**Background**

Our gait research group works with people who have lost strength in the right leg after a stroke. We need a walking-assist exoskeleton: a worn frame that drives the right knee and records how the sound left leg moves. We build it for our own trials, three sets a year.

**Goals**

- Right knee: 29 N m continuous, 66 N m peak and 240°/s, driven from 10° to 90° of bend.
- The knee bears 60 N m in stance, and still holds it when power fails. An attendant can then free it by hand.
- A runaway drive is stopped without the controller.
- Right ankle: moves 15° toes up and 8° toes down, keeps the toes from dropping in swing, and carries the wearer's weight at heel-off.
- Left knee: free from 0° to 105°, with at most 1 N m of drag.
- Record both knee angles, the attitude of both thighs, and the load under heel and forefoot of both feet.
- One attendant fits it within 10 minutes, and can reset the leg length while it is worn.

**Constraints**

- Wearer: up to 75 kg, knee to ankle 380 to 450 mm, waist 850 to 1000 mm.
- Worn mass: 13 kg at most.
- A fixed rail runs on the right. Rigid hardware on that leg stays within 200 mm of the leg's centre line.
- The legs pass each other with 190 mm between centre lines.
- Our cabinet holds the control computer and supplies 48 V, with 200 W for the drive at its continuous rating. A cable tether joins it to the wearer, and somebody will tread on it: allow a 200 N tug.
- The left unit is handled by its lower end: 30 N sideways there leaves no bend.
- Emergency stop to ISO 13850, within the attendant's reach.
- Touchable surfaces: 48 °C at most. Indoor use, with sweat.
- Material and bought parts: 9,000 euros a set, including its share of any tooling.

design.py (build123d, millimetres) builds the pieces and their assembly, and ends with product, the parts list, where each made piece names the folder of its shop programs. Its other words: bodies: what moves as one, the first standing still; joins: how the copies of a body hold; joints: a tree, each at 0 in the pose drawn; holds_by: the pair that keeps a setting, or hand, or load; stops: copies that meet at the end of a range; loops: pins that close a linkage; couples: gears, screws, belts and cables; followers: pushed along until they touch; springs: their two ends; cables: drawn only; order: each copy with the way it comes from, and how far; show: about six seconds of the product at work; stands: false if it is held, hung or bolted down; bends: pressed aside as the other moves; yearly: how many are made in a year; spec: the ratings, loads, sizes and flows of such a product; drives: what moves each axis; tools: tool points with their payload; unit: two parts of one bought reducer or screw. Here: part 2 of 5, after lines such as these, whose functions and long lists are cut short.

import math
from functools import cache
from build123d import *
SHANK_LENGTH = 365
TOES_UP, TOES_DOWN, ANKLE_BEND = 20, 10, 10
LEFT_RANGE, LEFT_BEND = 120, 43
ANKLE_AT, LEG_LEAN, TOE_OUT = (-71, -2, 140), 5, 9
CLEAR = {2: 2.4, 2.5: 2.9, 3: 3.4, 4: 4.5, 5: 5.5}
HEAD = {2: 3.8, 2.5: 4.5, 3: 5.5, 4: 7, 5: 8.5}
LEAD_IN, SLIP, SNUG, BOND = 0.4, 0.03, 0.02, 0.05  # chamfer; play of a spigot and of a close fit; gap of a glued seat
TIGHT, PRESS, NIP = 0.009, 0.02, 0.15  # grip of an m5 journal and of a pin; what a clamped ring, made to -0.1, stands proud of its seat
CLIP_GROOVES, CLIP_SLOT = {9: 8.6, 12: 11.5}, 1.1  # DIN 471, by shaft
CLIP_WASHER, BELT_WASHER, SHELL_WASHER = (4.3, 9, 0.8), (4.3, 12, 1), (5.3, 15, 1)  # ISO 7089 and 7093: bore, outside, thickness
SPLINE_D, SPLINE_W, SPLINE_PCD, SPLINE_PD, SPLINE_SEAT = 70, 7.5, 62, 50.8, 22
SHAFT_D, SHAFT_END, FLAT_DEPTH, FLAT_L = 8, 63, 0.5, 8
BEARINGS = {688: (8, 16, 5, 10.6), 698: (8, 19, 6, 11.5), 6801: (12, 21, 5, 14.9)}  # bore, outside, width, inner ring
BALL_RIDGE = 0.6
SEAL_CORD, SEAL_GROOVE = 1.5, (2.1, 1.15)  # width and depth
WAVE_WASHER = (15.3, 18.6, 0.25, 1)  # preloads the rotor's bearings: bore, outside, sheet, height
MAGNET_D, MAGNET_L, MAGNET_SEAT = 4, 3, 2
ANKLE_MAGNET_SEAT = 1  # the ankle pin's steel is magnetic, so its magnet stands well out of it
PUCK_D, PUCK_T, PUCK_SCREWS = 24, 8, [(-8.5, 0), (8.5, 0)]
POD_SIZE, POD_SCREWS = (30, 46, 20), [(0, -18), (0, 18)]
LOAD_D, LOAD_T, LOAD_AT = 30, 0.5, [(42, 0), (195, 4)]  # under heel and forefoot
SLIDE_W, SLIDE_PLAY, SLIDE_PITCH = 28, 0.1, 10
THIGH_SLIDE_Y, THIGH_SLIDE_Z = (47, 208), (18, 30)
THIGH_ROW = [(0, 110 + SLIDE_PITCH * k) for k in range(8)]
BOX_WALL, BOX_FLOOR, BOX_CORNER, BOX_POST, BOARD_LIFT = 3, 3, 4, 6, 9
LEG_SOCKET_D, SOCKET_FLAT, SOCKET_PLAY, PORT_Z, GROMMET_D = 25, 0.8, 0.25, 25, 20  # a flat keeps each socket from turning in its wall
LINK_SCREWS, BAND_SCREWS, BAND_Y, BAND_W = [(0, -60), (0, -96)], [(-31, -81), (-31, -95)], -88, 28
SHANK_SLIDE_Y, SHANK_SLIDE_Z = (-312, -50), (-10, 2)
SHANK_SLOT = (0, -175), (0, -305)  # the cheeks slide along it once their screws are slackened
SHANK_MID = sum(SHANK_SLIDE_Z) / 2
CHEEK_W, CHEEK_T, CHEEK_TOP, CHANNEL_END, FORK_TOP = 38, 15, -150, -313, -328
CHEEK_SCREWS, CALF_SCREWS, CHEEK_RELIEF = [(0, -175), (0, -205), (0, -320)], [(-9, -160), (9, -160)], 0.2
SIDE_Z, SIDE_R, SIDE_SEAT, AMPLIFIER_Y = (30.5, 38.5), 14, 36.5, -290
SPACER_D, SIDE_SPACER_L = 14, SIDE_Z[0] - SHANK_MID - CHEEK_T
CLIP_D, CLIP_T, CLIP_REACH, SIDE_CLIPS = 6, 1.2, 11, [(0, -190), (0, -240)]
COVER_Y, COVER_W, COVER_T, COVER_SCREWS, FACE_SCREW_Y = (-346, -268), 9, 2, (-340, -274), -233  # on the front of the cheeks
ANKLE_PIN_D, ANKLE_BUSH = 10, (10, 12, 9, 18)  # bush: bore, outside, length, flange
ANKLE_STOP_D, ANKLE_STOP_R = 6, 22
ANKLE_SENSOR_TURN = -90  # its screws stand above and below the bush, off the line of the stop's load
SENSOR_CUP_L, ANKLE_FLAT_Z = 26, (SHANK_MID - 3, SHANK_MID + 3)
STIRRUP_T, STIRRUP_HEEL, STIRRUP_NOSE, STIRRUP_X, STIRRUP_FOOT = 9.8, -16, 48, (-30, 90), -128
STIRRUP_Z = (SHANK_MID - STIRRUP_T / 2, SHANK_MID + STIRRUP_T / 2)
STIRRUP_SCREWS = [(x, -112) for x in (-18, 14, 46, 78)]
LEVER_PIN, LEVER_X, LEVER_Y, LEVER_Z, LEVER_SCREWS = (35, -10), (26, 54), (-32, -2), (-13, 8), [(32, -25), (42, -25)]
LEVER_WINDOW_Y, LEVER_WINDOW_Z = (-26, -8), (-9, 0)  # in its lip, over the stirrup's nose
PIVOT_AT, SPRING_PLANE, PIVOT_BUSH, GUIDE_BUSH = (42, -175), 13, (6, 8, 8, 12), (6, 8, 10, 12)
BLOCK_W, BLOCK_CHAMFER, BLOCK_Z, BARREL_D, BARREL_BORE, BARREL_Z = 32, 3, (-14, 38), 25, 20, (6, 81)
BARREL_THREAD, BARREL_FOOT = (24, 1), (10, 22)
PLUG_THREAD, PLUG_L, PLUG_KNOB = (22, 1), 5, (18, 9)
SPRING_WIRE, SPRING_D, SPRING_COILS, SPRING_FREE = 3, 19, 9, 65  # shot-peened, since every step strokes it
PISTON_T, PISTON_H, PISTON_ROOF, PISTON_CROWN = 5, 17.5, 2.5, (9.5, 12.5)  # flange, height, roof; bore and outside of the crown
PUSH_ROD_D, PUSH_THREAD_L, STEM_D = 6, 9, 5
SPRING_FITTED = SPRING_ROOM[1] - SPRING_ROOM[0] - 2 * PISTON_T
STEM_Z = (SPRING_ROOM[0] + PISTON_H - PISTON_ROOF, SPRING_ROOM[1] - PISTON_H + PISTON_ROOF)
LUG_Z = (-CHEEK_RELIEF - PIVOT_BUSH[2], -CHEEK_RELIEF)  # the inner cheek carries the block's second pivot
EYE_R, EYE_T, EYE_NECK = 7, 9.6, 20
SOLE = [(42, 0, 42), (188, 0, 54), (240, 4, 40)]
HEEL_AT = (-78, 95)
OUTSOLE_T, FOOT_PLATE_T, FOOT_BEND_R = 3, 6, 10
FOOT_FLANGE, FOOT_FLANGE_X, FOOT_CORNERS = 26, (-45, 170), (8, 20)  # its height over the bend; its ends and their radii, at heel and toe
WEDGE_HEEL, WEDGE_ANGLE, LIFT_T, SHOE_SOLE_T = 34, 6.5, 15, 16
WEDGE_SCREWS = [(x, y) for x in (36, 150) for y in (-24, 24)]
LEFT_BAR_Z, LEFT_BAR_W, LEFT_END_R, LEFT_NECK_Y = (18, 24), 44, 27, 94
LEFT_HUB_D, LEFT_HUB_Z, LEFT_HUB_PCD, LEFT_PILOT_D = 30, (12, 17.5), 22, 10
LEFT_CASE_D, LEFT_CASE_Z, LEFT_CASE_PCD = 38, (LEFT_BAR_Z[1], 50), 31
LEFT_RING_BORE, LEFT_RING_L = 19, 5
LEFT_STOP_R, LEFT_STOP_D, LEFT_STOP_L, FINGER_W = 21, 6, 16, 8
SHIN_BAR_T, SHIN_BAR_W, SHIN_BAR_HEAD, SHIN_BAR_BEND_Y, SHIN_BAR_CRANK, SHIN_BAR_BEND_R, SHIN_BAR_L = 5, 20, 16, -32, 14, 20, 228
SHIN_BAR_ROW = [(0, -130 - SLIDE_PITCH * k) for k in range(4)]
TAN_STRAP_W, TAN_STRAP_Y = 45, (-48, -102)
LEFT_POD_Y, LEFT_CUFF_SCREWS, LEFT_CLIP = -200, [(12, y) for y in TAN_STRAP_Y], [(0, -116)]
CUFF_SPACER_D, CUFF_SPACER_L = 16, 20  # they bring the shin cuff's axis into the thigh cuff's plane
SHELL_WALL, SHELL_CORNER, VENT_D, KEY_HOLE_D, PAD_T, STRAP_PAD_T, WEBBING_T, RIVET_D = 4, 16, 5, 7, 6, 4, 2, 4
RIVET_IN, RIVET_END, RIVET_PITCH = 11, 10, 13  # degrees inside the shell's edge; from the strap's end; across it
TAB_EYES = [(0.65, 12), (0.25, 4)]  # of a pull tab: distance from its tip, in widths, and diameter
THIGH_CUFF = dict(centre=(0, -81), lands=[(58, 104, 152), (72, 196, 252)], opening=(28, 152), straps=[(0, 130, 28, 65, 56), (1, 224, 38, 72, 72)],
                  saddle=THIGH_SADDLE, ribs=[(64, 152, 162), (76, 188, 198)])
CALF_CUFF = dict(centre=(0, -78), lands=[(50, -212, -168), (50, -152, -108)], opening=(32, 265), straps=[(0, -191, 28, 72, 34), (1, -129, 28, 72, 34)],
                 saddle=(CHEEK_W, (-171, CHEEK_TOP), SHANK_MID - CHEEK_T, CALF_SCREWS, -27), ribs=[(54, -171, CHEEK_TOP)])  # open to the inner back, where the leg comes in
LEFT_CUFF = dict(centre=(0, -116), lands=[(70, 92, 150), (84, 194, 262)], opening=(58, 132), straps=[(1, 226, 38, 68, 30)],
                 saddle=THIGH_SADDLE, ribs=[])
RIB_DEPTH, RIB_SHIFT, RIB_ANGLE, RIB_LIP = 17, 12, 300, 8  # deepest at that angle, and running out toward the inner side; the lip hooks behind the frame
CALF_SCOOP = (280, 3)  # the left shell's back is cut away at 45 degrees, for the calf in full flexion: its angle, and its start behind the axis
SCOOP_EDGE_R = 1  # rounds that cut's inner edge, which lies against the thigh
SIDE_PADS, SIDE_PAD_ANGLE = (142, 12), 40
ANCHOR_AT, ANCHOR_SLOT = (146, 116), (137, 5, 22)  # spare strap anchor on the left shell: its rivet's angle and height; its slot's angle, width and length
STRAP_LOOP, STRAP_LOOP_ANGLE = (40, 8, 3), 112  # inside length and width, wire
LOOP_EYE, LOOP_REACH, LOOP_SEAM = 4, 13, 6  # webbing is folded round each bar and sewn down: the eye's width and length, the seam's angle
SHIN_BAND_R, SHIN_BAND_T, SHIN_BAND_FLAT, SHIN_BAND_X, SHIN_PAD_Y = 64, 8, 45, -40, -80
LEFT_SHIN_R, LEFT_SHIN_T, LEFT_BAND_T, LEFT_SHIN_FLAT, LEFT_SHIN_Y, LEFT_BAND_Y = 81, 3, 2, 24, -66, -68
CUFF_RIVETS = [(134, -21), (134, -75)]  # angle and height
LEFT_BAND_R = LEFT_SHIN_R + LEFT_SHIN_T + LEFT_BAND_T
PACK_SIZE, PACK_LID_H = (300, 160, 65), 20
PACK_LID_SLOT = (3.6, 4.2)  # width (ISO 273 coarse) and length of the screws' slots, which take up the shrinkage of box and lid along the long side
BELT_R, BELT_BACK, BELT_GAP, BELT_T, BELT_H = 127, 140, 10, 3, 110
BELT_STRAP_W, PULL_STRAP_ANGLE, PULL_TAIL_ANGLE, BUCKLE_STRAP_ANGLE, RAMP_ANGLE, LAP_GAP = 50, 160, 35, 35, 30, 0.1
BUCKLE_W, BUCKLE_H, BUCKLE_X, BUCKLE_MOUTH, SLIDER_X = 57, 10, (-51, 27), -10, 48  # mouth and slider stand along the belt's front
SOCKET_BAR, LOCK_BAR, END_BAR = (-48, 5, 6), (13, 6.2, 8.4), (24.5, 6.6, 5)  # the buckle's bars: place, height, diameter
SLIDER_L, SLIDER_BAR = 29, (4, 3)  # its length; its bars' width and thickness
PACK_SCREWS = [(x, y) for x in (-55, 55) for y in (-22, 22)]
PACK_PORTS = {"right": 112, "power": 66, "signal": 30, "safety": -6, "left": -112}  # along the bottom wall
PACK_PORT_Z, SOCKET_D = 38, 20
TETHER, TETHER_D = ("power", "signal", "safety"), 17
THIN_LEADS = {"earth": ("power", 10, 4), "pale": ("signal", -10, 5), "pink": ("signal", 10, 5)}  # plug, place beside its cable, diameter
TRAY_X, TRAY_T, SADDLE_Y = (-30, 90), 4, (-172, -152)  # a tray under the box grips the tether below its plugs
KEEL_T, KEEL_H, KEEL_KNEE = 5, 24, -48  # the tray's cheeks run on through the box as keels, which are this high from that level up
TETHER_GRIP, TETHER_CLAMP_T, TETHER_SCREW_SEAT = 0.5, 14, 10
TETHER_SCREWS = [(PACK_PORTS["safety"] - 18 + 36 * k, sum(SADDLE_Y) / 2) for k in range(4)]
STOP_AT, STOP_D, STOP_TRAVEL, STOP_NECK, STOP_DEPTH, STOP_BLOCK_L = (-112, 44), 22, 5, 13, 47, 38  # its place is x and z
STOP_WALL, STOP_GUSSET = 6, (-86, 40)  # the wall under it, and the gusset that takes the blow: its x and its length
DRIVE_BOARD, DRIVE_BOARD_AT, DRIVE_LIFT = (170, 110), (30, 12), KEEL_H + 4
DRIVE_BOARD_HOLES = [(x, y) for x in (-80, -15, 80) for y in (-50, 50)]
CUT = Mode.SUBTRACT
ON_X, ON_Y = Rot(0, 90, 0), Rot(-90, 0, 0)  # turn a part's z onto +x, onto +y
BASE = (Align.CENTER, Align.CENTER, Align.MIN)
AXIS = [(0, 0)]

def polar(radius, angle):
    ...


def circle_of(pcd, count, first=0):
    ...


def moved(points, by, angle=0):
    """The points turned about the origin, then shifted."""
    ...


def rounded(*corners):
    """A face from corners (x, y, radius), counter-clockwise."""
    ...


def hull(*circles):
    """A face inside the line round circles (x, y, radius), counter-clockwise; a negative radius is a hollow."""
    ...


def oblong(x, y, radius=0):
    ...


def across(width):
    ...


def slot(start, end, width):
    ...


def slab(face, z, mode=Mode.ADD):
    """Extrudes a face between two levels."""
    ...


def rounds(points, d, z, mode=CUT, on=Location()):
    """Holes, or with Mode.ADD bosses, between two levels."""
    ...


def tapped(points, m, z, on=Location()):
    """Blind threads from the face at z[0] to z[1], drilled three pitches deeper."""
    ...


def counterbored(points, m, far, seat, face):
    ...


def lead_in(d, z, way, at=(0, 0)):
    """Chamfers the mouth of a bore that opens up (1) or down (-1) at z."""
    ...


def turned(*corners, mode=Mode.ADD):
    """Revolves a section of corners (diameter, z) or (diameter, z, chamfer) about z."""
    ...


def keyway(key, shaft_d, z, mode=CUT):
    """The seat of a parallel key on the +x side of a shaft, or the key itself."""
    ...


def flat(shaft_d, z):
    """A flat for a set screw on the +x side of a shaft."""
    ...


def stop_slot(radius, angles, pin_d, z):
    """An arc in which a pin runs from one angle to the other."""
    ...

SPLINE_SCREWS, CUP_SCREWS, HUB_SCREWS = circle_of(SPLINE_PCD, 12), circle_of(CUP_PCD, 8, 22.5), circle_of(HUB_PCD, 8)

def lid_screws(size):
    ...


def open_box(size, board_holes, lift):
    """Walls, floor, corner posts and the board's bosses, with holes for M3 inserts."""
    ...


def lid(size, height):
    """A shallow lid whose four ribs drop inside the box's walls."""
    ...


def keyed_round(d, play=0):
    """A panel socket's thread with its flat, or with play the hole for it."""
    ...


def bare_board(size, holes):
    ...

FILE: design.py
def make_shank_slide():
    with BuildPart() as bar:
        slab(oblong(across(SLIDE_W), SHANK_SLIDE_Y, 5), SHANK_SLIDE_Z)
        rounds(LINK_SCREWS, CLEAR[5], SHANK_SLIDE_Z)
        slab(slot(*SHANK_SLOT, CLEAR[5]), SHANK_SLIDE_Z, CUT)
    return bar.part


ANKLE, ANKLE_STOP = [(0, -SHANK_LENGTH)], [(0, ANKLE_STOP_R - SHANK_LENGTH)]
CHANNEL_DEPTH = (SHANK_SLIDE_Z[1] - SHANK_SLIDE_Z[0]) / 2
FRONT_SCREW_Z = -(CHEEK_T + CHANNEL_DEPTH) / 2


def cheek(stop_hole, lug=False):
    """Half of the shank's tube and of the ankle fork; the face that meets the other half is z = 0."""
    side = CHEEK_W / 2
    slab(hull((0, -SHANK_LENGTH, side), (side - 2, CHEEK_TOP - 2, 2), (2 - side, CHEEK_TOP - 2, 2)), (-CHEEK_T, 0))
    if lug:
        slab(hull((0, -SHANK_LENGTH, side), (side + 8, PIVOT_AT[1] - 30, -8), (*PIVOT_AT, 10), (side - 2, CHEEK_TOP - 2, 2), (2 - side, CHEEK_TOP - 2, 2)), LUG_Z)
    slab(oblong(across(SLIDE_W + SLIDE_PLAY), (CHANNEL_END, CHEEK_TOP + 9), 5.5), (-CHANNEL_DEPTH, 0), CUT)
    slab(oblong(across(CHEEK_W + 2), (CHANNEL_END, CHEEK_TOP)), (-CHEEK_RELIEF, 0), CUT)  # so that the screws squeeze the slide
    slab(oblong(across(CHEEK_W + 2), (-SHANK_LENGTH - CHEEK_W, FORK_TOP)), (-CHANNEL_DEPTH, 0), CUT)
    rounds(ANKLE, ANKLE_BUSH[1], (-CHEEK_T, 0))
    lead_in(ANKLE_BUSH[1], -CHANNEL_DEPTH, 1, ANKLE[0])
    rounds(ANKLE_STOP, stop_hole, (-CHEEK_T, 0))


def make_inner_cheek():
    with BuildPart() as half:
        cheek(ANKLE_STOP_D - PRESS, lug=True)
        rounds(CHEEK_SCREWS + CALF_SCREWS, 5, (-CHEEK_T, 0))
        rounds([PIVOT_AT], PIVOT_BUSH[1], LUG_Z)
        lead_in(PIVOT_BUSH[1], LUG_Z[1], 1, PIVOT_AT)
        tapped([(-FRONT_SCREW_Z, FACE_SCREW_Y)], 3, (CHEEK_W / 2, CHEEK_W / 2 - 7.5), on=ON_X)
    return half.part


def make_outer_cheek():
    with BuildPart() as half:
        cheek(ANKLE_STOP_D + SLIP)
        rounds(CHEEK_SCREWS, CLEAR[5], (-CHEEK_T, 0))
        rounds(moved(PUCK_SCREWS, ANKLE[0], ANKLE_SENSOR_TURN), 3, (-CHEEK_T, 0))
        tapped([(-FRONT_SCREW_Z, y) for y in COVER_SCREWS], 3, (-CHEEK_W / 2, 5.5 - CHEEK_W / 2), on=ON_X)
    return half.part


def make_shank_cover():
    with BuildPart() as cover:
        slab(oblong(across(COVER_W), COVER_Y, 2), (0, COVER_T))
        rounds([(0, y) for y in COVER_SCREWS], CLEAR[3], (0, COVER_T))
    return cover.part


def make_side_plate():
    (_, top), (_, middle), (_, bottom) = CHEEK_SCREWS
    with BuildPart() as plate:
        slab(hull((0, bottom, SIDE_R), (SIDE_R + 10, middle - 6, -10), (*PIVOT_AT, 11), (0, top, SIDE_R)), SIDE_Z)
        counterbored(CHEEK_SCREWS, 5, SIDE_Z[0], SIDE_SEAT, SIDE_Z[1])
        rounds(SIDE_CLIPS, 4, SIDE_Z)
        rounds([PIVOT_AT], PIVOT_BUSH[1], SIDE_Z)
        lead_in(PIVOT_BUSH[1], SIDE_Z[0], -1, PIVOT_AT)
        rounds(moved(POD_SCREWS, (0, AMPLIFIER_Y)), 3, SIDE_Z)
    return plate.part


def make_side_spacer():
    with BuildPart() as sleeve:
        turned((CLEAR[5], 0), (SPACER_D, 0, LEAD_IN), (SPACER_D, SIDE_SPACER_L, LEAD_IN), (CLEAR[5], SIDE_SPACER_L))
    return sleeve.part


# ======== Ankle and foot
def make_stirrup():
    heel, nose, foot = STIRRUP_HEEL, STIRRUP_NOSE, STIRRUP_FOOT
    with BuildPart() as stirrup:
        slab(rounded((STIRRUP_X[0], foot, 4), (STIRRUP_X[1], foot, 4), (STIRRUP_X[1], foot + 28, 20), (nose, -50, 20), (nose, LEVER_Y[1], 3), (22, LEVER_Y[1], 7),
                     (16, 31, 6), (heel, 31, 8), (heel, -30, 30), (STIRRUP_X[0], foot + 28, 20)), STIRRUP_Z)
        slab(rounded((-16, foot + 30, 7), (68, foot + 30, 7), (30, -52, 7), (-3, -52, 7)), STIRRUP_Z, CUT)
        stop_slot(ANKLE_STOP_R, (90 - TOES_UP, 90 + TOES_DOWN), ANKLE_STOP_D, STIRRUP_Z)
        rounds(AXIS, ANKLE_PIN_D, STIRRUP_Z)
        lead_in(ANKLE_PIN_D, STIRRUP_Z[1], 1)
        rounds([(-SHANK_MID, 0)], 4, (heel, 0), on=ON_X)  # set screw
        rounds(STIRRUP_SCREWS, 5, STIRRUP_Z)
        rounds(LEVER_SCREWS, 4, STIRRUP_Z)
        rounds([LEVER_PIN], CLEAR[5], STIRRUP_Z)  # clears the shoulder screw
    return stirrup.part


ANKLE_PIN_Z = (SHANK_MID - CHEEK_T, SHANK_MID + CHEEK_T + SENSOR_CUP_L - 3)


def make_ankle_pin(stock=0):  # from bar that is hardened and tempered to 800 MPa; it is turned with stock on it, and ground to f7 for its bushes
    (low, high), d = ANKLE_PIN_Z, ANKLE_PIN_D - SNUG + 2 * stock
    with BuildPart() as pin:
        turned((0, low), (d, low, LEAD_IN + stock), (d, high, LEAD_IN + stock), (0, high))
        rounds(AXIS, MAGNET_D + BOND, (high - ANKLE_MAGNET_SEAT, high))
        flat(ANKLE_PIN_D, ANKLE_FLAT_Z)
    return pin.part


def make_sensor_cup():
    with BuildPart() as cup:
        turned((ANKLE_PIN_D + 1, 0), (PUCK_D, 0, LEAD_IN), (PUCK_D, SENSOR_CUP_L, LEAD_IN), (ANKLE_PIN_D + 1, SENSOR_CUP_L))
        rounds(PUCK_SCREWS, CLEAR[3], (0, SENSOR_CUP_L))
    return cup.part


def make_foot_lever():
    with BuildPart() as lever:
        slab(oblong(LEVER_X, LEVER_Y, 2), LEVER_Z)
        slab(oblong((LEVER_X[0], STIRRUP_NOSE + SLIDE_PLAY), LEVER_Y), (LEVER_Z[0], STIRRUP_Z[1]), CUT)  # its lip hooks round the stirrup's nose
        extrude(Plane.YZ.offset(STIRRUP_NOSE) * oblong(LEVER_WINDOW_Y, LEVER_WINDOW_Z, 2.5), amount=LEVER_X[1] - STIRRUP_NOSE, dir=(1, 0, 0), mode=CUT)
        rounds([LEVER_PIN], 5, LEVER_Z)
        rounds(LEVER_SCREWS, CLEAR[4], LEVER_Z)
    return lever.part


def sole_face(side=1):
    heel, ball, toe = [(x, side * y, r) for x, y, r in SOLE]
    return hull(heel, ball, toe, ball)


def foot_plate_face():
    """The part that lies on the floor, up to the start of the bend; its edge has no inside corner."""
    heel, ball, toe = [(*moved([(x, y)], HEEL_AT, -TOE_OUT)[0], r) for x, y, r in SOLE]
    return hull(heel, *[(x, FOOT_BEND_Y, 0) for x in FOOT_FLANGE_X], toe, ball)


HEEL = Pos(*HEEL_AT) * Rot(0, 0, -TOE_OUT)
FOOT_BEND_Z = OUTSOLE_T + FOOT_PLATE_T + FOOT_BEND_R
FOOT_BEND_Y = (FOOT_PLATE_T + FOOT_BEND_R - STIRRUP_Z[0] - (ANKLE_AT[2] - FOOT_BEND_Z) * math.sin(math.radians(LEG_LEAN))) / math.cos(math.radians(LEG_LEAN))
FOOT_BEND = (90 + LEG_LEAN, FOOT_BEND_R)
ANKLE_ON_TREAD = Pos(0, 0, ANKLE_AT[2]) * Rot(90 - LEG_LEAN, 0, 0)


def make_foot_plate():
    """The flange runs from the heel to the toe, and leads the wearer's 81 N m from the ankle's stops into the sole, at under 90 MPa."""
    top, (rear, front), (heel, toe) = OUTSOLE_T + FOOT_PLATE_T, FOOT_FLANGE_X, FOOT_CORNERS
    flange = rounded((rear, 0, 0), (front, 0, 0), (front, FOOT_FLANGE, toe), (rear, FOOT_FLANGE, heel))
    upright = Pos(0, FOOT_BEND_Y, FOOT_BEND_Z) * Rot(90 - LEG_LEAN, 0, 0) * Pos(0, 0, FOOT_BEND_R)
    with BuildPart() as plate:
        slab(foot_plate_face(), (OUTSOLE_T, top))
        bend = Plane((front, FOOT_BEND_Y, OUTSOLE_T), x_dir=(0, -1, 0), z_dir=(-1, 0, 0)) * strip_plan([FOOT_BEND], FOOT_PLATE_T)
        extrude(bend, amount=front - rear, dir=(-1, 0, 0))
        extrude(upright * flange, amount=FOOT_PLATE_T, dir=Plane(upright).z_dir)
        rounds(STIRRUP_SCREWS, CLEAR[5], (STIRRUP_Z[0] - FOOT_PLATE_T - 1, STIRRUP_Z[0]), on=ANKLE_ON_TREAD)
        rounds(WEDGE_SCREWS, CLEAR[4], (OUTSOLE_T, top), on=HEEL)
    return plate.part


def make_outsole():
    with BuildPart() as sole:
        slab(sole_face(), (0, OUTSOLE_T))
        rounds(WEDGE_SCREWS, 10, (0, OUTSOLE_T))
    return sole.part


WEDGE_TOP = Pos(0, 0, WEDGE_HEEL) * Rot(0, WEDGE_ANGLE, 0)


def make_heel_wedge():
    with BuildPart() as wedge:
        slab(sole_face(), (0, WEDGE_HEEL))
        chamfer(wedge.edges().group_by(Axis.Z)[0], 0.6)  # clears the foot plate's bend
        split(bisect_by=Plane(WEDGE_TOP), keep=Keep.BOTTOM)
        for x in (44, 69, 94, 119, 158, 183):  # cells, open below
            for y in ((-36, -1.5), (1.5, 36)):
                slab(oblong((x, x + 22), y, 3), (0, WEDGE_HEEL - 5 - round((x + 22) * math.tan(math.radians(WEDGE_ANGLE)))), CUT)
        rounds(WEDGE_SCREWS, 5, (0, 9))
        for x, y in LOAD_AT:  # grooves for the leads
            extrude(WEDGE_TOP * oblong((x - 1.5, x + 1.5), (-60, y - LOAD_D / 2)), amount=-2, mode=CUT)
    return wedge.part


def make_left_lift():
    with BuildPart() as lift:
        slab(sole_face(-1), (0, LIFT_T))
        for x, y in LOAD_AT:  # slits for the leads
            slab(oblong((x - 1, x + 1), (LOAD_D / 2 - y, 60)), (0, LIFT_T), CUT)
    return lift.part


# ======== Ankle spring unit, along z from its pivot; +x points outward
EYE_AT = moved([LEVER_PIN], ANKLE[0], ANKLE_BEND)[0]
EYE_Z = -math.dist(PIVOT_AT, EYE_AT)
PUSH_ROD_Z = (EYE_Z + EYE_NECK, STEM_Z[0] - CLIP_WASHER[2])


def make_spring_block():
    low, high = BLOCK_Z
    with BuildPart() as block:
        slab(oblong(across(BLOCK_W), across(BLOCK_W), 4), BLOCK_Z)
        chamfer(block.edges().group_by(Axis.Z)[0], BLOCK_CHAMFER)
        rounds(AXIS, BARREL_D, (BARREL_FOOT[1], high))
        rounds(AXIS, BARREL_THREAD[0], (BARREL_FOOT[0] - 2, high))
        rounds(AXIS, BARREL_THREAD[0] - BARREL_THREAD[1], (BARREL_Z[0], high))
        rounds(AXIS, GUIDE_BUSH[1], BLOCK_Z)
        lead_in(BARREL_D, high, 1)
        lead_in(GUIDE_BUSH[1], low, -1)
        rounds(AXIS, 5, across(BLOCK_W), on=ON_X)  # threads of the two pivot screws
    return block.part


def make_spring_barrel():
    (low, shoulder), high, (d, pitch), foot = BARREL_FOOT, BARREL_Z[1], PLUG_THREAD, BARREL_THREAD[0]
    with BuildPart() as barrel:
        turned((BARREL_BORE, low), (foot, low, 0.7), (foot, shoulder - 2), (foot - 1.4, shoulder - 2), (foot - 1.4, shoulder), (BARREL_D - BOND, shoulder),
               (BARREL_D - BOND, high, 0.3), (d, high), (d, high - PLUG_L - 1), (d - pitch, high - PLUG_L - 1),
               (d - pitch, high - PLUG_L - 4), (BARREL_BORE, high - PLUG_L - 4))
    return barrel.part


def make_spring_plug():
    seat, (d, pitch), (knob, height) = BARREL_Z[1], PLUG_THREAD, PLUG_KNOB
    with BuildPart() as plug:
        turned((0, seat - PLUG_L), (d, seat - PLUG_L, 0.6), (d, seat - 1.5), (d - 1.5 * pitch, seat - 1.5), (d - 1.5 * pitch, seat), (BARREL_D - 1, seat),
               (BARREL_D - 1, seat + 2, LEAD_IN), (knob, seat + 2), (knob, seat + height, 1), (0, seat + height))
        rounds(AXIS, 2, (seat - PLUG_L, seat + height))  # vent
    return plug.part


def make_piston():  # the spring presses on its flange; the rod's washer or the stem's head presses under its roof
    (bore, crown), rim, roof = PISTON_CROWN, BARREL_BORE - 0.1, PISTON_H - PISTON_ROOF
    with BuildPart() as piston:
        turned((bore, 0), (rim, 0, LEAD_IN), (rim, PISTON_T, LEAD_IN), (crown, PISTON_T), (crown, PISTON_H, 1), (STEM_D + 0.1, PISTON_H), (STEM_D + 0.1, roof), (bore, roof))
    return piston.part


def make_push_rod():
    low, high = PUSH_ROD_Z
    with BuildPart() as rod:
        turned((0, low - PUSH_THREAD_L), (5, low - PUSH_THREAD_L, 0.5), (5, low - 1.5), (3.8, low - 1.5), (3.8, low), (PUSH_ROD_D, low), (PUSH_ROD_D, high), (0, high))
        tapped(AXIS, 4, (high, high - PUSH_THREAD_L))
    return rod.part


def make_rod_eye():
    with BuildPart() as eye:
        slab(hull((0, 0, EYE_R), (4, EYE_NECK - 1, 1), (-4, EYE_NECK - 1, 1)), across(EYE_T))
        rounds(AXIS, PIVOT_BUSH[0] + SLIP, across(EYE_T))
        tapped(AXIS, 5, (EYE_NECK, EYE_NECK - PUSH_THREAD_L - 1), on=ON_Y)
    return eye.part


def make_ankle_spring():
    with BuildPart() as spring:
        Cylinder(SPRING_D / 2, SPRING_FITTED, align=BASE)
        Hole(SPRING_D / 2 - SPRING_WIRE)
    return spring.part


# ======== Left linkage
LEFT_STOP_OFFSET = math.degrees(math.asin((FINGER_W + LEFT_STOP_D) / 2 / LEFT_STOP_R))
LEFT_STOPS = [polar(LEFT_STOP_R, a) for a in (90 - LEFT_STOP_OFFSET, 90 + LEFT_RANGE + LEFT_STOP_OFFSET)]
LEFT_CASE_SCREWS, LEFT_HUB_SCREWS = circle_of(LEFT_CASE_PCD, 3, 30), circle_of(LEFT_HUB_PCD, 6)
LEFT_BEARING_Z = [LEFT_BAR_Z[1] + k * (BEARINGS[6801][2] + LEFT_RING_L) for k in (0, 1)]  # a ring lies on each outer race
LEFT_CLIP_Z = LEFT_BEARING_Z[1] + BEARINGS[6801][2]
LEFT_CASE_ROOF = LEFT_CLIP_Z + LEFT_RING_L
LEFT_HUB_END = LEFT_CASE_Z[1] - 2
SHIN_BAR_Z = (LEFT_HUB_Z[0] - SHIN_BAR_T, LEFT_HUB_Z[0])
SHIN_BAR_LOWER = Pos(0, SHIN_BAR_BEND_Y, SHIN_BAR_Z[0] - SHIN_BAR_BEND_R) * Rot(SHIN_BAR_CRANK, 0, 0) * Pos(0, 0, SHIN_BAR_BEND_R)  # inner face below the crank


def make_left_thigh_bar():
    wide, narrow, top = LEFT_BAR_W / 2, SLIDE_W / 2 - SLIDE_PLAY, THIGH_SLIDE_Y[1]
    with BuildPart() as bar:
        slab(hull((0, 0, LEFT_END_R), (wide - 4, LEFT_NECK_Y - 14, 4), (narrow + 6, LEFT_NECK_Y, -6), (narrow - 5, top - 5, 5), (5 - narrow, top - 5, 5),
                  (-narrow - 6, LEFT_NECK_Y, -6), (4 - wide, LEFT_NECK_Y - 14, 4)), LEFT_BAR_Z)
        rounds(AXIS, LEFT_RING_BORE, LEFT_BAR_Z)
        rounds(LEFT_CASE_SCREWS, 3, LEFT_BAR_Z)
        rounds(LEFT_STOPS, LEFT_STOP_D - PRESS, LEFT_BAR_Z)
        rounds(THIGH_ROW, 5, LEFT_BAR_Z)
    return bar.part


def shin_bar_head():
    side, finger = SHIN_BAR_W / 2, FINGER_W / 2
    neck = oblong((-side, side), (SHIN_BAR_BEND_Y, 0)) + rounded((-finger, 0, 0), (finger, 0, 0), (finger, LEFT_STOP_R + 3, 2), (-finger, LEFT_STOP_R + 3, 2))
    return (neck + Face(Wire.make_circle(SHIN_BAR_HEAD))).face()


def shin_bar_foot():
    """Below the crank, with the lug that carries the cuff."""
    side, ((x, high), (_, low)) = SHIN_BAR_W / 2, LEFT_CUFF_SCREWS
    return rounded((-side, 0, 0), (-side, -SHIN_BAR_L, 6), (side, -SHIN_BAR_L, 6), (side, low - 16, 6), (x + 8, low - 6, 8), (x + 8, high + 6, 8), (side, high + 16, 6), (side, 0, 0))


def make_left_shin_bar():
    lower = (0, SHIN_BAR_T)
    with BuildPart() as bar:
        slab(shin_bar_head(), SHIN_BAR_Z)
        crank = Plane((-SHIN_BAR_W / 2, SHIN_BAR_BEND_Y, SHIN_BAR_Z[1]), x_dir=(0, -1, 0), z_dir=(1, 0, 0)) * strip_plan([(SHIN_BAR_CRANK, SHIN_BAR_BEND_R)], SHIN_BAR_T)
        extrude(crank, amount=SHIN_BAR_W, dir=(1, 0, 0))
        extrude(SHIN_BAR_LOWER * shin_bar_foot(), amount=SHIN_BAR_T, dir=Plane(SHIN_BAR_LOWER).z_dir)
        rounds(AXIS, LEFT_PILOT_D, SHIN_BAR_Z)
        rounds(LEFT_HUB_SCREWS, CLEAR[3], SHIN_BAR_Z)
        rounds(SHIN_BAR_ROW, CLEAR[5], lower, on=SHIN_BAR_LOWER)
        rounds(LEFT_CLIP + LEFT_CUFF_SCREWS, 4, lower, on=SHIN_BAR_LOWER)
        rounds(moved(POD_SCREWS, (0, LEFT_POD_Y)), 3, lower, on=SHIN_BAR_LOWER)
    return bar.part


def make_cuff_spacer():
    with BuildPart() as sleeve:
        turned((CLEAR[4], 0), (CUFF_SPACER_D, 0, LEAD_IN), (CUFF_SPACER_D, CUFF_SPACER_L, LEAD_IN), (CLEAR[4], CUFF_SPACER_L))
    return sleeve.part


def make_left_hub():
    low, high = LEFT_HUB_Z
    bore, shoulder, pilot = BEARINGS[6801][0], 14.5, LEFT_PILOT_D - SLIP
    groove, neck = LEFT_CLIP_Z + CLIP_SLOT, LEFT_CASE_ROOF - 2
    with BuildPart() as hub:
        turned((0, low - 4), (pilot, low - 4, LEAD_IN), (pilot, low), (LEFT_HUB_D, low, LEAD_IN), (LEFT_HUB_D, high, LEAD_IN), (shoulder, high), (shoulder, LEFT_BAR_Z[1]),
               (bore + TIGHT, LEFT_BAR_Z[1]), (bore + TIGHT, LEFT_CLIP_Z), (CLIP_GROOVES[bore], LEFT_CLIP_Z), (CLIP_GROOVES[bore], groove), (bore - SLIP, groove),
               (bore - SLIP, neck, LEAD_IN), (SHAFT_D, neck), (SHAFT_D, LEFT_HUB_END, LEAD_IN), (0, LEFT_HUB_END))
        rounds(AXIS, MAGNET_D + BOND, (LEFT_HUB_END - MAGNET_SEAT, LEFT_HUB_END))
        rounds(LEFT_HUB_SCREWS, 3, LEFT_HUB_Z)
    return hub.part


def make_left_knee_case():
    low, high = LEFT_CASE_Z
    seat = BEARINGS[6801][1] + SNUG
    with BuildPart() as case:
        turned((seat, low, LEAD_IN), (LEFT_CASE_D, low, LEAD_IN), (LEFT_CASE_D, high, LEAD_IN), (10, high), (10, LEFT_CASE_ROOF), (seat, LEFT_CASE_ROOF))
        rounds(LEFT_CASE_SCREWS, CLEAR[3], LEFT_CASE_Z)
        rounds(PUCK_SCREWS, 3, (LEFT_CASE_ROOF, high))
    return case.part


def make_left_bearing_ring():
    with BuildPart() as ring:
        Cylinder((BEARINGS[6801][1] - 0.1) / 2, LEFT_RING_L, align=BASE)
        Hole(LEFT_RING_BORE / 2)
    return ring.part


# ======== Cuffs
def round_bend(step, t, part=1):
    """The move along a bend; a negative angle turns outward."""
    angle, radius = step
    centre = radius + t if angle > 0 else -radius
    return Pos(0, centre) * Rot(0, 0, angle * part) * Pos(0, -centre)


def strip_steps(path, t):
    """Each step of a strip with the place where it starts and its flat length. A step is a straight length, or (angle, inner radius)."""
    place, steps = Location(), []
    for step in path:
        bent = isinstance(step, tuple)
        steps.append((step, place, math.radians(abs(step[0])) * (step[1] + t / 2) if bent else step))
        place = place * (round_bend(step, t) if bent else Pos(step, 0))
    return steps


def strip_place(path, t, s):
    """The place on the strip's outer face, s along its blank: x runs on, y points inward."""
    steps = strip_steps(path, t)
    for k, (step, place, length) in enumerate(steps):
        if s <= length or k == len(steps) - 1:
            return place * (round_bend(step, t, s / length) if isinstance(step, tuple) else Pos(s, 0))
        s -= length


def strip_length(path, t):
    return sum(length for _, _, length in strip_steps(path, t))

def strip_plan(path, t):
    """The strip seen on edge."""
    edges, start = [], 0
    spot = lambda s, depth: (strip_place(path, t, s) * Pos(0, depth)).position
    for step, _, length in strip_steps(path, t):
        for depth in (0, t):
            a, b, c = (spot(start + length * f, depth) for f in (0, 0.5, 1))
            edges.append(Edge.make_three_point_arc(a, b, c) if isinstance(step, tuple) else Edge.make_line(a, c))
        start += length
    return Face(Wire.combine(edges + [Edge.make_line(spot(s, 0), spot(s, t)) for s in (0, start)])[0])


def strip(path, t, width, corner=3, holes=(), tip=0):
    """A band of sheet: holes are (along the blank, across, diameter); tip is the length of a pointed end."""
    return dict(path=path, t=t, width=width, corner=corner, holes=list(holes), tip=tip)


def tip_corners(band):
    length, half = strip_length(band["path"], band["t"]), band["width"] / 2
    return [(length - band["tip"], -half, 15), (length + 3, 0, 4), (length - band["tip"], half, 15)]


def band_of(band):
    path, t, half = band["path"], band["t"], band["width"] / 2
    length = strip_length(path, t)
    with BuildPart() as piece:
        slab(strip_plan(path, t), (-half, half))
        ends = [strip_place(path, t, s) * Pos(0, t / 2) for s in ((0,) if band["tip"] else (0, length))]
        fillet([e for e in piece.edges() if any((e.center() - (end * Pos(0, 0, z)).position).length < 0.01 for end in ends for z in (-half, half))], band["corner"])
        if band["tip"]:
            tail = length - path[-1]
            waste = oblong((tail + 0.5, length + 5), (-half - 1, half + 1)) - rounded((0, -half, 0), *tip_corners(band), (0, half, 0))
            on_tail = strip_place(path, t, tail) * Pos(-tail, 0) * Rot(90, 0, 0)
            extrude([on_tail * face for face in waste.faces()], amount=t + 1, both=True, mode=CUT)
        for s, z, d in band["holes"]:
            rounds([(0, -z)], d, (-1, t + 1), on=strip_place(path, t, s) * ON_Y)
    return piece.part


STRAP_RIVETS = [(x, 0) for x in across(RIVET_PITCH)]


def rivet_angles(cuff):
    return cuff["opening"][0] - RIVET_IN, cuff["opening"][1] + RIVET_IN


def hook_tab(path, width, rivets=()):
    return strip(path, WEBBING_T, width, holes=[*rivets, *[(strip_length(path, WEBBING_T) - back * width, 0, d) for back, d in TAB_EYES]], tip=round(0.6 * width))


def cuff_bands(cuff, k):
    """Strap k of a cuff: the loop webbing, the hook tab that closes over it, and the pad under both."""
    land, _, width, leaves, tail = cuff["straps"][k]
    r, (first, last), (outer, inner) = cuff["lands"][land][0] + SHELL_WALL, cuff["opening"], rivet_angles(cuff)
    overhang = lambda radius: math.degrees(RIVET_END / (radius + WEBBING_T / 2))
    rivets = [(RIVET_END, z, RIVET_D + 0.2) for z in across(RIVET_PITCH)]
    tab = [(inner + overhang(r + WEBBING_T) - leaves, r + WEBBING_T), tail]
    return dict(strap=strip([(last - 2 - outer + overhang(r), r)], WEBBING_T, width + 10, holes=rivets),
                tab=hook_tab(tab, width, rivets),
                pad=strip([(last - first - 6, r - STRAP_PAD_T)], STRAP_PAD_T, width + 16, corner=8))


def cuff_lining(cuff, k, angle=None):
    r, low, high = cuff["lands"][k]
    return strip([(angle or 360 - cuff["opening"][1] + cuff["opening"][0] - 16, r - PAD_T)], PAD_T, high - low - 8, corner=12)


def shell_section(cuff, walls):
    """The face between two distances from the shell's inside, on the plane of the opening's inner edge."""
    (r0, low, knee), (r1, hip, high) = cuff["lands"]
    with BuildSketch(Plane.XZ.rotated((0, 0, cuff["opening"][1])), mode=Mode.PRIVATE) as section:
        with BuildLine():
            for wall in walls:
                Line((r0 + wall, low), (r0 + wall, knee))
                if r1 > r0:
                    Spline((r0 + wall, knee), (r1 + wall, hip), tangents=((0, 1), (0, 1)))
                else:
                    Line((r0 + wall, knee), (r1 + wall, hip))
                Line((r1 + wall, hip), (r1 + wall, high))
            for r, height in ((r0, low), (r1, high)):
                Line(*[(r + wall, height) for wall in walls])
        make_face()
    return section.sketch


def rivet_seats(points, r, angle, height, rise):
    on = Rot(0, 0, angle) * Pos(0, 0, height) * ON_X
    if rise:
        rounds(points, 11, (r + 1, r + SHELL_WALL + rise), Mode.ADD, on)
    rounds(points, RIVET_D + 0.2, (r - 1, r + 2 * SHELL_WALL), on=on)
    rounds(points, 8, (r - 1, r + 1), on=on)


def shell(cuff, clear):
    """A perforated shell round the back of the limb, about z; the frame lies at +x and the opening at +y. Vents lie where clear(angle, height)."""
    lands, (first, last), (x, z), (width, band, face, screws, seat) = cuff["lands"], cuff["opening"], cuff["centre"], cuff["saddle"]
    (r0, low, _), (r1, _, high) = lands
    toward_frame = lambda u, height: Pos(-z, x - u, height) * ON_X
    with BuildPart() as piece:
        for r, *heights in cuff["ribs"]:
            slab(hull((*polar(RIB_SHIFT, RIB_ANGLE), r + RIB_DEPTH - RIB_SHIFT), (face - z + RIB_LIP - 6, -width / 2 - 6, 6)), heights)
            slab(oblong((face - z, 2 * r1), (-width / 2 - 0.3, r1)), heights, CUT)
        slab(hull((r0 - 30, 0, 34), (face - z - 2, x - width / 2 + 2, 2), (face - z - 2, x + width / 2 - 2, 2)), band)  # the saddle
        rounds(AXIS, 2 * r0, band)
        revolve(shell_section(cuff, (-r0 / 2, SHELL_WALL / 2)), Axis.Z, mode=CUT)
        slab(Face(Wire.make_polygon([(0, 0), *(polar(3 * r1, angle) for angle in (first, 90, (90 + last) / 2, last))])), band, CUT)
        revolve(shell_section(cuff, (0, SHELL_WALL)), Axis.Z, 360 - last + first)
        fillet([e for e in piece.edges().filter_by(GeomType.LINE) if abs(e.length - SHELL_WALL) < 0.01 and not low + 1 < e.center().Z < high - 1], SHELL_CORNER)
        vents = [(angle + 9 * (row % 2), height) for row, height in enumerate(range(low + 16, high - 10, 24)) for angle in range(last + 24, 335, 18)]
        with Locations(*[Rot(0, 0, angle) * Pos(0, 0, height) * ON_X for angle, height in vents if clear(angle, height)]):
            Cylinder(VENT_D / 2, r1 + 2 * SHELL_WALL, align=BASE, mode=CUT)
        for land, height, *_ in cuff["straps"]:  # seats of the rivets; the tab's stands one webbing higher
            for angle, rise in zip(rivet_angles(cuff), (0, WEBBING_T)):
                rivet_seats(STRAP_RIVETS, lands[land][0], angle, height, rise)
        for screw in screws:
            rounds(AXIS, CLEAR[5], (z, face), on=toward_frame(*screw))
            rounds(AXIS, SHELL_WASHER[1] + 1, (z, seat), on=toward_frame(*screw))
            rounds(AXIS, KEY_HOLE_D, (z - 2 * r1, z), on=toward_frame(*screw))  # the key comes through the far wall
    return piece.part


def off_ribs(cuff):
    low, high = cuff["saddle"][1]
    return lambda angle, height: not low - VENT_D < height < high + VENT_D


def make_right_thigh_shell():
    return shell(THIGH_CUFF, off_ribs(THIGH_CUFF))


def make_calf_shell():
    return shell(CALF_CUFF, off_ribs(CALF_CUFF))


def make_left_thigh_shell():
    (r, low, _), (back, start), (turn, width, length) = LEFT_CUFF["lands"][0], CALF_SCOOP, ANCHOR_SLOT
    over_scoop = lambda angle, height: height > low - start + polar(r + SHELL_WALL, angle - back)[0] + 2 * VENT_D
    scoop = Plane((*polar(start, back), low), z_dir=(*polar(-1, back), 1))
    with BuildPart() as piece:
        add(shell(LEFT_CUFF, lambda angle, height: over_scoop(angle, height) and (off_ribs(LEFT_CUFF)(angle, height) or angle < 320)))
        split(bisect_by=scoop)
        rims = Wire.combine([edge for edge in piece.faces().filter_by(scoop).edges() if edge.center().Z > low + 1])
        fillet(rims.sort_by(SortBy.LENGTH)[0].edges(), SCOOP_EDGE_R)
        rivet_seats(AXIS, r, *ANCHOR_AT, WEBBING_T)
        extrude(Rot(0, 0, turn) * Plane.YZ.location * slot(*[(0, ANCHOR_AT[1] + s) for s in across(length - width)], width), amount=2 * r, mode=CUT)
        mirror(about=Plane.XZ, mode=Mode.REPLACE)
    return piece.part


def left_shin_holes(radius, t, middle):
    """For the two screws and the two rivets, in a band of that inner radius."""
    return ([(LEFT_SHIN_FLAT - x, middle - y, CLEAR[4]) for x, y in LEFT_CUFF_SCREWS]
            + [(LEFT_SHIN_FLAT + math.radians(angle) * (radius + t / 2), middle - y, RIVET_D + 0.2) for angle, y in CUFF_RIVETS])


TAN_TURN = LEFT_BAND_R - LEFT_SHIN_FLAT  # radius on which the shin strap's end comes round under its tab
BELT_PATH = [(BELT_BACK - BELT_GAP) / 2, (180, BELT_R), BELT_BACK, (180, BELT_R), (BELT_BACK - BELT_GAP) / 2]
BELT_MIDDLE = strip_length(BELT_PATH, BELT_T) / 2
BELT_FRONT = (-BELT_GAP - BELT_PATH[0], BELT_PATH[0])  # its straight part


def ramp(rise, way, first=WEBBING_T, second=WEBBING_T):
    """Two bends that carry webbing inward (1) or outward (-1) by that much."""
    angle = math.radians(RAMP_ANGLE)
    return [(way * RAMP_ANGLE, first), (rise - (first + second + WEBBING_T) * (1 - math.cos(angle))) / math.sin(angle), (-way * RAMP_ANGLE, second)]


def run_of(path):
    return strip_place(path, WEBBING_T, strip_length(path, WEBBING_T)).position.X


def eye_path(r, d, reach, back, on):
    """Webbing that lies on radius r: from its end, which is sewn down over the angle back, round a bar of diameter d, and on."""
    up = ramp(d - LAP_GAP, -1)
    return [(back, r + WEBBING_T + LAP_GAP), reach - run_of(up) - WEBBING_T, *up, WEBBING_T, (180, d / 2), reach, (-on, r)]


LOOP_R = LEFT_CUFF["lands"][1][0] + SHELL_WALL + WEBBING_T  # the left thigh's loop and its two straps lie on this radius
LOOP_BAR_R = math.hypot(LOOP_R + WEBBING_T + LOOP_EYE / 2, LOOP_REACH)
LOOP_HALF = math.degrees(math.asin((STRAP_LOOP[1] + LOOP_EYE) / 2 / LOOP_BAR_R))
LOOP_SPREAD = LOOP_HALF + math.degrees(math.asin(LOOP_REACH / LOOP_BAR_R))


def loop_bands():
    """The short strap that holds the loop to the shell, and the hook tab that hangs on the loop."""
    _, _, width, leaves, tail = LEFT_CUFF["straps"][0]
    end = rivet_angles(LEFT_CUFF)[1] + math.degrees(RIVET_END / (LOOP_R + WEBBING_T / 2))
    chafe, tab = [eye_path(LOOP_R, LOOP_EYE, LOOP_REACH, LOOP_SEAM, angle - LOOP_SPREAD) for angle in (end - STRAP_LOOP_ANGLE, STRAP_LOOP_ANGLE - leaves)]
    return {"Left loop strap": strip(chafe, WEBBING_T, width, holes=[(strip_length(chafe, WEBBING_T) - RIVET_END, z, RIVET_D + 0.2) for z in across(RIVET_PITCH)]),
            "Left thigh tab": hook_tab([*tab, tail], width)}


def pull_strap_path():
    """From its tail through the slider, under the plug's end bar, round the lock bar, and back through the slider round the wearer's left side."""
    t, (x, _, d), (width, rise) = WEBBING_T, LOCK_BAR, SLIDER_BAR
    wide = 2 * t + LAP_GAP
    over, under = [*ramp(rise, 1, t, wide), width, *ramp(rise, -1, wide, t)], [*ramp(rise, -1, wide, t), width, *ramp(rise, 1, t, wide)]
    before, after = SLIDER_X - run_of(under) / 2 - BUCKLE_MOUTH - x, BELT_FRONT[1] - SLIDER_X - run_of(under) / 2
    return [(-PULL_TAIL_ANGLE, BELT_R + BELT_T + t + LAP_GAP), after, *over, before - d / 2 - 2 * t, (90, t), d - 3 * t - LAP_GAP, (-90, t), d / 2 - t, (-180, d / 2),
            before, *under, after, (PULL_STRAP_ANGLE, BELT_R + BELT_T)]


LOWER_BANDS, UPPER_BANDS, CALF_BANDS, LEFT_BANDS = cuff_bands(THIGH_CUFF, 0), cuff_bands(THIGH_CUFF, 1), cuff_bands(CALF_CUFF, 0), cuff_bands(LEFT_CUFF, 0)
BANDS = {
    "Lower thigh strap": LOWER_BANDS["strap"], "Lower thigh tab": LOWER_BANDS["tab"], "Lower thigh strap pad": LOWER_BANDS["pad"],
    "Upper thigh strap": UPPER_BANDS["strap"], "Upper thigh tab": UPPER_BANDS["tab"], "Upper thigh strap pad": UPPER_BANDS["pad"],
    "Shin strap": CALF_BANDS["strap"], "Shin tab": CALF_BANDS["tab"], "Shin strap pad": CALF_BANDS["pad"],
    "Left thigh strap": LEFT_BANDS["strap"], "Left thigh strap pad": LEFT_BANDS["pad"], **loop_bands(),
    "Lower thigh lining": cuff_lining(THIGH_CUFF, 0), "Upper thigh lining": cuff_lining(THIGH_CUFF, 1), "Calf lining": cuff_lining(CALF_CUFF, 0),
    "Left lower lining": cuff_lining(LEFT_CUFF, 0, SIDE_PAD_ANGLE), "Left upper lining": cuff_lining(LEFT_CUFF, 1),
    "Shin band": strip([SHIN_BAND_FLAT, (140, SHIN_BAND_R)], SHIN_BAND_T, BAND_W, 8, [(x - SHIN_BAND_X, y - BAND_Y, CLEAR[5]) for x, y in BAND_SCREWS]),
    "Shin pad": strip([(143, SHIN_BAND_R - 10)], 10, 44, 12),
    "Left shin band": strip([LEFT_SHIN_FLAT, (150, LEFT_SHIN_R + LEFT_SHIN_T)], LEFT_BAND_T, 110, 14, left_shin_holes(LEFT_SHIN_R + LEFT_SHIN_T, LEFT_BAND_T, LEFT_BAND_Y)),
    "Left shin shell": strip([LEFT_SHIN_FLAT, (165, LEFT_SHIN_R)], LEFT_SHIN_T, 146, 18, left_shin_holes(LEFT_SHIN_R, LEFT_SHIN_T, LEFT_SHIN_Y)),
    "Left shin pad": strip([(110, LEFT_SHIN_R - PAD_T)], PAD_T, 160, 18),
    "Left shin strap": strip([LEFT_SHIN_FLAT, (270, LEFT_BAND_R), LEFT_SHIN_FLAT, (70, TAN_TURN)], WEBBING_T, TAN_STRAP_W,
                             holes=[(LEFT_SHIN_FLAT - LEFT_CUFF_SCREWS[0][0], 0, CLEAR[4])]),
    "Left shin tab": strip([LEFT_SHIN_FLAT, (90, TAN_TURN + WEBBING_T), LEFT_SHIN_FLAT], WEBBING_T, TAN_STRAP_W, 8,
                           [(LEFT_CUFF_SCREWS[0][0], 0, CLEAR[4])]),  # its hooks close on 100 mm of the strap's end
    "Waist belt": strip(BELT_PATH, BELT_T, BELT_H, 12, [(BELT_MIDDLE + x, y, CLEAR[4]) for x, y in PACK_SCREWS]),
    "Buckle strap": strip(eye_path(BELT_R + BELT_T, SOCKET_BAR[2], BUCKLE_MOUTH + SOCKET_BAR[0] - BELT_FRONT[0], BUCKLE_STRAP_ANGLE, BUCKLE_STRAP_ANGLE), WEBBING_T, BELT_STRAP_W),
    "Pull strap": strip(pull_strap_path(), WEBBING_T, BELT_STRAP_W),
}


def make_lower_thigh_strap():
    return band_of(BANDS["Lower thigh strap"])


def make_lower_thigh_tab():
    return band_of(BANDS["Lower thigh tab"])


def make_lower_thigh_strap_pad():
    return band_of(BANDS["Lower thigh strap pad"])


def make_upper_thigh_strap():
    return band_of(BANDS["Upper thigh strap"])


def make_upper_thigh_tab():
    return band_of(BANDS["Upper thigh tab"])


def make_upper_thigh_strap_pad():
    return band_of(BANDS["Upper thigh strap pad"])


def make_shin_strap():
    return band_of(BANDS["Shin strap"])


def make_shin_tab():
    return band_of(BANDS["Shin tab"])


def make_shin_strap_pad():
    return band_of(BANDS["Shin strap pad"])


def make_left_thigh_strap():
    return band_of(BANDS["Left thigh strap"])


def make_left_thigh_tab():
    return band_of(BANDS["Left thigh tab"])


def make_left_loop_strap():
    return band_of(BANDS["Left loop strap"])


def make_left_thigh_strap_pad():
    return band_of(BANDS["Left thigh strap pad"])


def make_lower_thigh_lining():
    return band_of(BANDS["Lower thigh lining"])


def make_upper_thigh_lining():
    return band_of(BANDS["Upper thigh lining"])


def make_calf_lining():
    return band_of(BANDS["Calf lining"])


def make_left_lower_lining():
    return band_of(BANDS["Left lower lining"])


def make_left_upper_lining():
    return band_of(BANDS["Left upper lining"])


def make_shin_band():
    return band_of(BANDS["Shin band"])


def make_shin_pad():
    return band_of(BANDS["Shin pad"])


def make_left_shin_band():
    return band_of(BANDS["Left shin band"])


def make_left_shin_shell():
    return band_of(BANDS["Left shin shell"])


def make_left_shin_pad():
    return band_of(BANDS["Left shin pad"])


def make_left_shin_strap():
    return band_of(BANDS["Left shin strap"])


def make_left_shin_tab():
    return band_of(BANDS["Left shin tab"])


def make_waist_belt():
    return band_of(BANDS["Waist belt"])


def make_buckle_strap():
    return band_of(BANDS["Buckle strap"])


def make_pull_strap():
    return band_of(BANDS["Pull strap"])


# ======== Waist
WALL_PORTS = {name: Pos(x, -PACK_SIZE[1] / 2, PACK_PORT_Z) * Rot(90, 0, 0) for name, x in PACK_PORTS.items()}
STOP_PORT = Pos(STOP_AT[0], PACK_SIZE[1] / 2, STOP_AT[1]) * ON_Y * Rot(0, 0, 90)


def tether_seats(level):
    """Round seats along y, a little smaller than the cables that they grip."""
    rounds([(PACK_PORTS[name], -level) for name in TETHER], TETHER_D - TETHER_GRIP, SADDLE_Y, on=ON_Y)
    for name, x, d in THIN_LEADS.values():
        rounds([(PACK_PORTS[name] + x, -level)], d, SADDLE_Y, on=ON_Y)


def make_waist_box():
    """Keels and cross ribs lead a tug on the tether from the clamp to the belt's screws, past the wall that holds the sockets."""
    wall, top = across(PACK_SIZE[1])
    (gusset_x, gusset_l), under, rim = STOP_GUSSET, top - STOP_WALL, PACK_SIZE[2] - BOX_WALL
    keel = rounded((SADDLE_Y[1], 0, 0), (top, 0, 0), (top, KEEL_H, 0), (KEEL_KNEE, KEEL_H, 20), (wall + BOX_WALL, PACK_PORT_Z, 0), (SADDLE_Y[1], PACK_PORT_Z, 0))
    gusset = rounded((top - gusset_l, 0, 0), (top, 0, 0), (top, rim, 0), (under, rim, 0))
    with BuildPart() as box:
        open_box(PACK_SIZE, moved(DRIVE_BOARD_HOLES, DRIVE_BOARD_AT), DRIVE_LIFT)
        extrude([Plane.YZ.offset(x) * keel for x in (TRAY_X[0], TRAY_X[1] - KEEL_T)], amount=KEEL_T, dir=(1, 0, 0))
        for x, y in PACK_SCREWS[:2]:  # cross ribs
            slab(oblong((x, TRAY_X[1]), (y - KEEL_T / 2, y + KEEL_T / 2)), (BOX_FLOOR, KEEL_H))
        rounds(PACK_SCREWS, 12, (BOX_FLOOR, KEEL_H), Mode.ADD)
        rounds(PACK_SCREWS, 5, (0, 7))
        for name, place in WALL_PORTS.items():
            extrude(place * keyed_round(SOCKET_D if name in TETHER else LEG_SOCKET_D, SOCKET_PLAY), amount=-BOX_WALL, mode=CUT)
        slab(oblong((BOX_POST + BOX_WALL - PACK_SIZE[0] / 2, gusset_x), (under, top)), (0, rim))
        extrude(Plane.YZ.offset(gusset_x) * gusset, amount=BOX_WALL, dir=(1, 0, 0))
        rounds(AXIS, STOP_D + 0.4, (-STOP_WALL, 0), on=STOP_PORT)
        slab(oblong(TRAY_X, (SADDLE_Y[1], wall)), (0, TRAY_T))  # the tray
        slab(oblong(TRAY_X, SADDLE_Y), (0, PACK_PORT_Z))
        rounds([(PACK_PORTS[name], -PACK_PORT_Z / 2 + TRAY_T) for name in TETHER], 20, SADDLE_Y, on=ON_Y)
        tether_seats(PACK_PORT_Z)
        rounds(TETHER_SCREWS, 5, (PACK_PORT_Z - 9, PACK_PORT_Z))
    return box.part


def make_tether_clamp():
    with BuildPart() as bar:
        slab(oblong(TRAY_X, SADDLE_Y), (0, TETHER_CLAMP_T))
        chamfer(bar.edges().group_by(Axis.Z)[-1], 1)
        tether_seats(0)
        counterbored(TETHER_SCREWS, 4, 0, TETHER_SCREW_SEAT, TETHER_CLAMP_T)
    return bar.part


def make_waist_lid():
    width, length = PACK_LID_SLOT
    with BuildPart() as cover:
        lid(PACK_SIZE, PACK_LID_H)
        for x, y in lid_screws(PACK_SIZE):
            slab(slot(*[(x + s, y) for s in across(length - width)], width), (0, PACK_LID_H), CUT)
        chamfer(cover.faces().sort_by(Axis.Z)[-1].outer_wire().edges(), 1)
    return cover.part


def make_drive_board():
    return bare_board(DRIVE_BOARD, DRIVE_BOARD_HOLES)


# ======== Bought parts
def socket(m, z, depth):
    with BuildSketch(Plane.XY.offset(z)) as hexagon:
        RegularPolygon(0.4 * m, 6, major_radius=False)
    extrude(hexagon.sketch, amount=-depth, mode=CUT)


def hexagon(flats, z):
    with BuildSketch() as section:
        RegularPolygon(flats / 2, 6, major_radius=False)
    slab(section.face(), z)


@cache
def hex_screw(m, length):
    flats, height = 1.6 * m, 0.7 * m
    with BuildPart() as screw:
        hexagon(flats, (0, height))
        turned((0, 0), (1.2 * flats, 0), (1.2 * flats, height, 0.11 * flats), (0, height), mode=Mode.INTERSECT)
        turned((0, -length), (m, -length, 0.12 * m), (m, 0), (0, 0))
    return screw.part


@cache
def cap_screw(m, length):
    with BuildPart() as screw:
        turned((0, -length), (m, -length, 0.12 * m), (m, 0), (HEAD[m], 0), (HEAD[m], m, 0.1 * m), (0, m))
        socket(m, m, 0.55 * m)
    return screw.part


@cache
def button_screw(m, length):
    with BuildPart() as screw:
        turned((0, -length), (m, -length, 0.12 * m), (m, 0), (1.9 * m, 0), (1.9 * m, 0.08 * m), (1.72 * m, 0.22 * m), (0.8 * m, 0.55 * m), (0, 0.55 * m))
        socket(0.75 * m, 0.55 * m, 0.35 * m)
    return screw.part


@cache
def sunk_screw(m, length):
    with BuildPart() as screw:
        turned((0, -length), (m, -length, 0.1 * m), (m, -0.62 * m), (2.24 * m, 0), (0, 0))
        socket(0.8 * m, 0, 0.4 * m)
    return screw.part


@cache
def set_screw(m, length):
    with BuildPart() as screw:
        turned((0, -length), (m, -length, 0.12 * m), (m, 0), (0, 0))
        socket(0.6 * m, 0, 0.5 * m)
    return screw.part


@cache
def shoulder_screw():  # ISO 7379, 6 x 10, M5
    with BuildPart() as screw:
        turned((0, -9.5), (5, -9.5, 0.5), (5, -2.4), (3.9, -2.4), (3.9, 0), (5.99, 0), (5.99, 10), (10, 10), (10, 14.5, 0.5), (0, 14.5))
        socket(3.75, 14.5, 2.4)
    return screw.part


def make_stem_screw():  # shoulder screw 5 x 40, M4
    length = STEM_Z[1] - STEM_Z[0]
    with BuildPart() as screw:
        turned((0, -8), (4, -8, 0.4), (4, -1.5), (3, -1.5), (3, 0), (STEM_D - 0.01, 0), (STEM_D - 0.01, length), (9, length), (9, length + 4, 0.4), (0, length + 4))
        socket(3.1, length + 4, 2.2)
    return screw.part


@cache
def pin(d, length):
    with BuildPart() as dowel:
        turned((0, 0), (d, 0, d / 10), (d, length, d / 10), (0, length))
    return dowel.part


@cache
def tube(bore, outside, length):
    with BuildPart() as ring:
        Cylinder(outside / 2, length, align=BASE)
        Hole(bore / 2)
    return ring.part


@cache
def insert(m, length):
    with BuildPart() as sleeve:
        turned((m, -length), (m + 1, -length), (m + 1, 0), (m, 0))
    return sleeve.part


@cache
def rivet(grip):
    with BuildPart() as solid:
        turned((0, -grip - 2.4), (4, -grip - 1.8), (7, -grip), (RIVET_D, -grip), (RIVET_D, 0), (7, 0), (4, 1.8), (0, 2.4))
    return solid.part


def ball_row(d, width):
    return (d, width / 2 - BALL_RIDGE), (d + 2 * BALL_RIDGE, width / 2), (d, width / 2 + BALL_RIDGE)


@cache
def inner_ring(number):
    bore, _, width, ring = BEARINGS[number]
    with BuildPart() as inner:
        turned((bore, 0), (ring, 0), *ball_row(ring, width), (ring, width), (bore, width))
    return inner.part


@cache
def outer_ring(number):
    _, outside, width, ring = BEARINGS[number]
    with BuildPart() as outer:
        turned((outside, 0), (ring + 0.2, 0), *ball_row(ring + 0.2, width), (ring + 0.2, width), (outside, width))
    return outer.part


def bush(size):
    bore, outside, length, flange = size
    with BuildPart() as sleeve:
        turned((bore + BOND, 1 - length), (outside, 1 - length, 0.4), (outside, 0), (flange, 0), (flange, 1), (bore + BOND, 1))
    return sleeve.part


def make_key(key, shaft_d, z):
    with BuildPart() as bar:
        keyway(key, shaft_d, z, Mode.ADD)
    return bar.part


def circlip(shaft_d):
    with BuildPart() as clip:
        Cylinder(shaft_d / 2 + 1.6, 1, align=BASE)
        Hole(CLIP_GROOVES[shaft_d] / 2)
        slab(oblong((-shaft_d, 0), across(1.5)), (0, 1), CUT)
    return clip.part


def make_wave_washer():
    bore, outside, t, height = WAVE_WASHER
    rim = lambda d: Edge.make_spline([(*polar(d / 2, a), (height - t) / 2 * (1 + math.cos(math.radians(3 * a)))) for a in range(0, 360, 10)], periodic=True)
    with BuildPart() as washer:
        extrude(Face.make_surface_from_curves(rim(bore), rim(outside)), amount=t, dir=(0, 0, 1))
    return washer.part


def make_o_ring():
    with BuildPart() as ring:
        Torus((SPLINE_D + SEAL_CORD) / 2 + 0.2, SEAL_CORD / 2)
    return ring.part


def make_circular_spline():
    with BuildPart() as ring:
        turned((SPLINE_PD + 0.1, 0), (SPLINE_D, 0, 0.7), (SPLINE_D, SPLINE_W, 0.7), (SPLINE_PD + 0.1, SPLINE_W))
        rounds(SPLINE_SCREWS, 3.5, (0, SPLINE_W))
    return ring.part
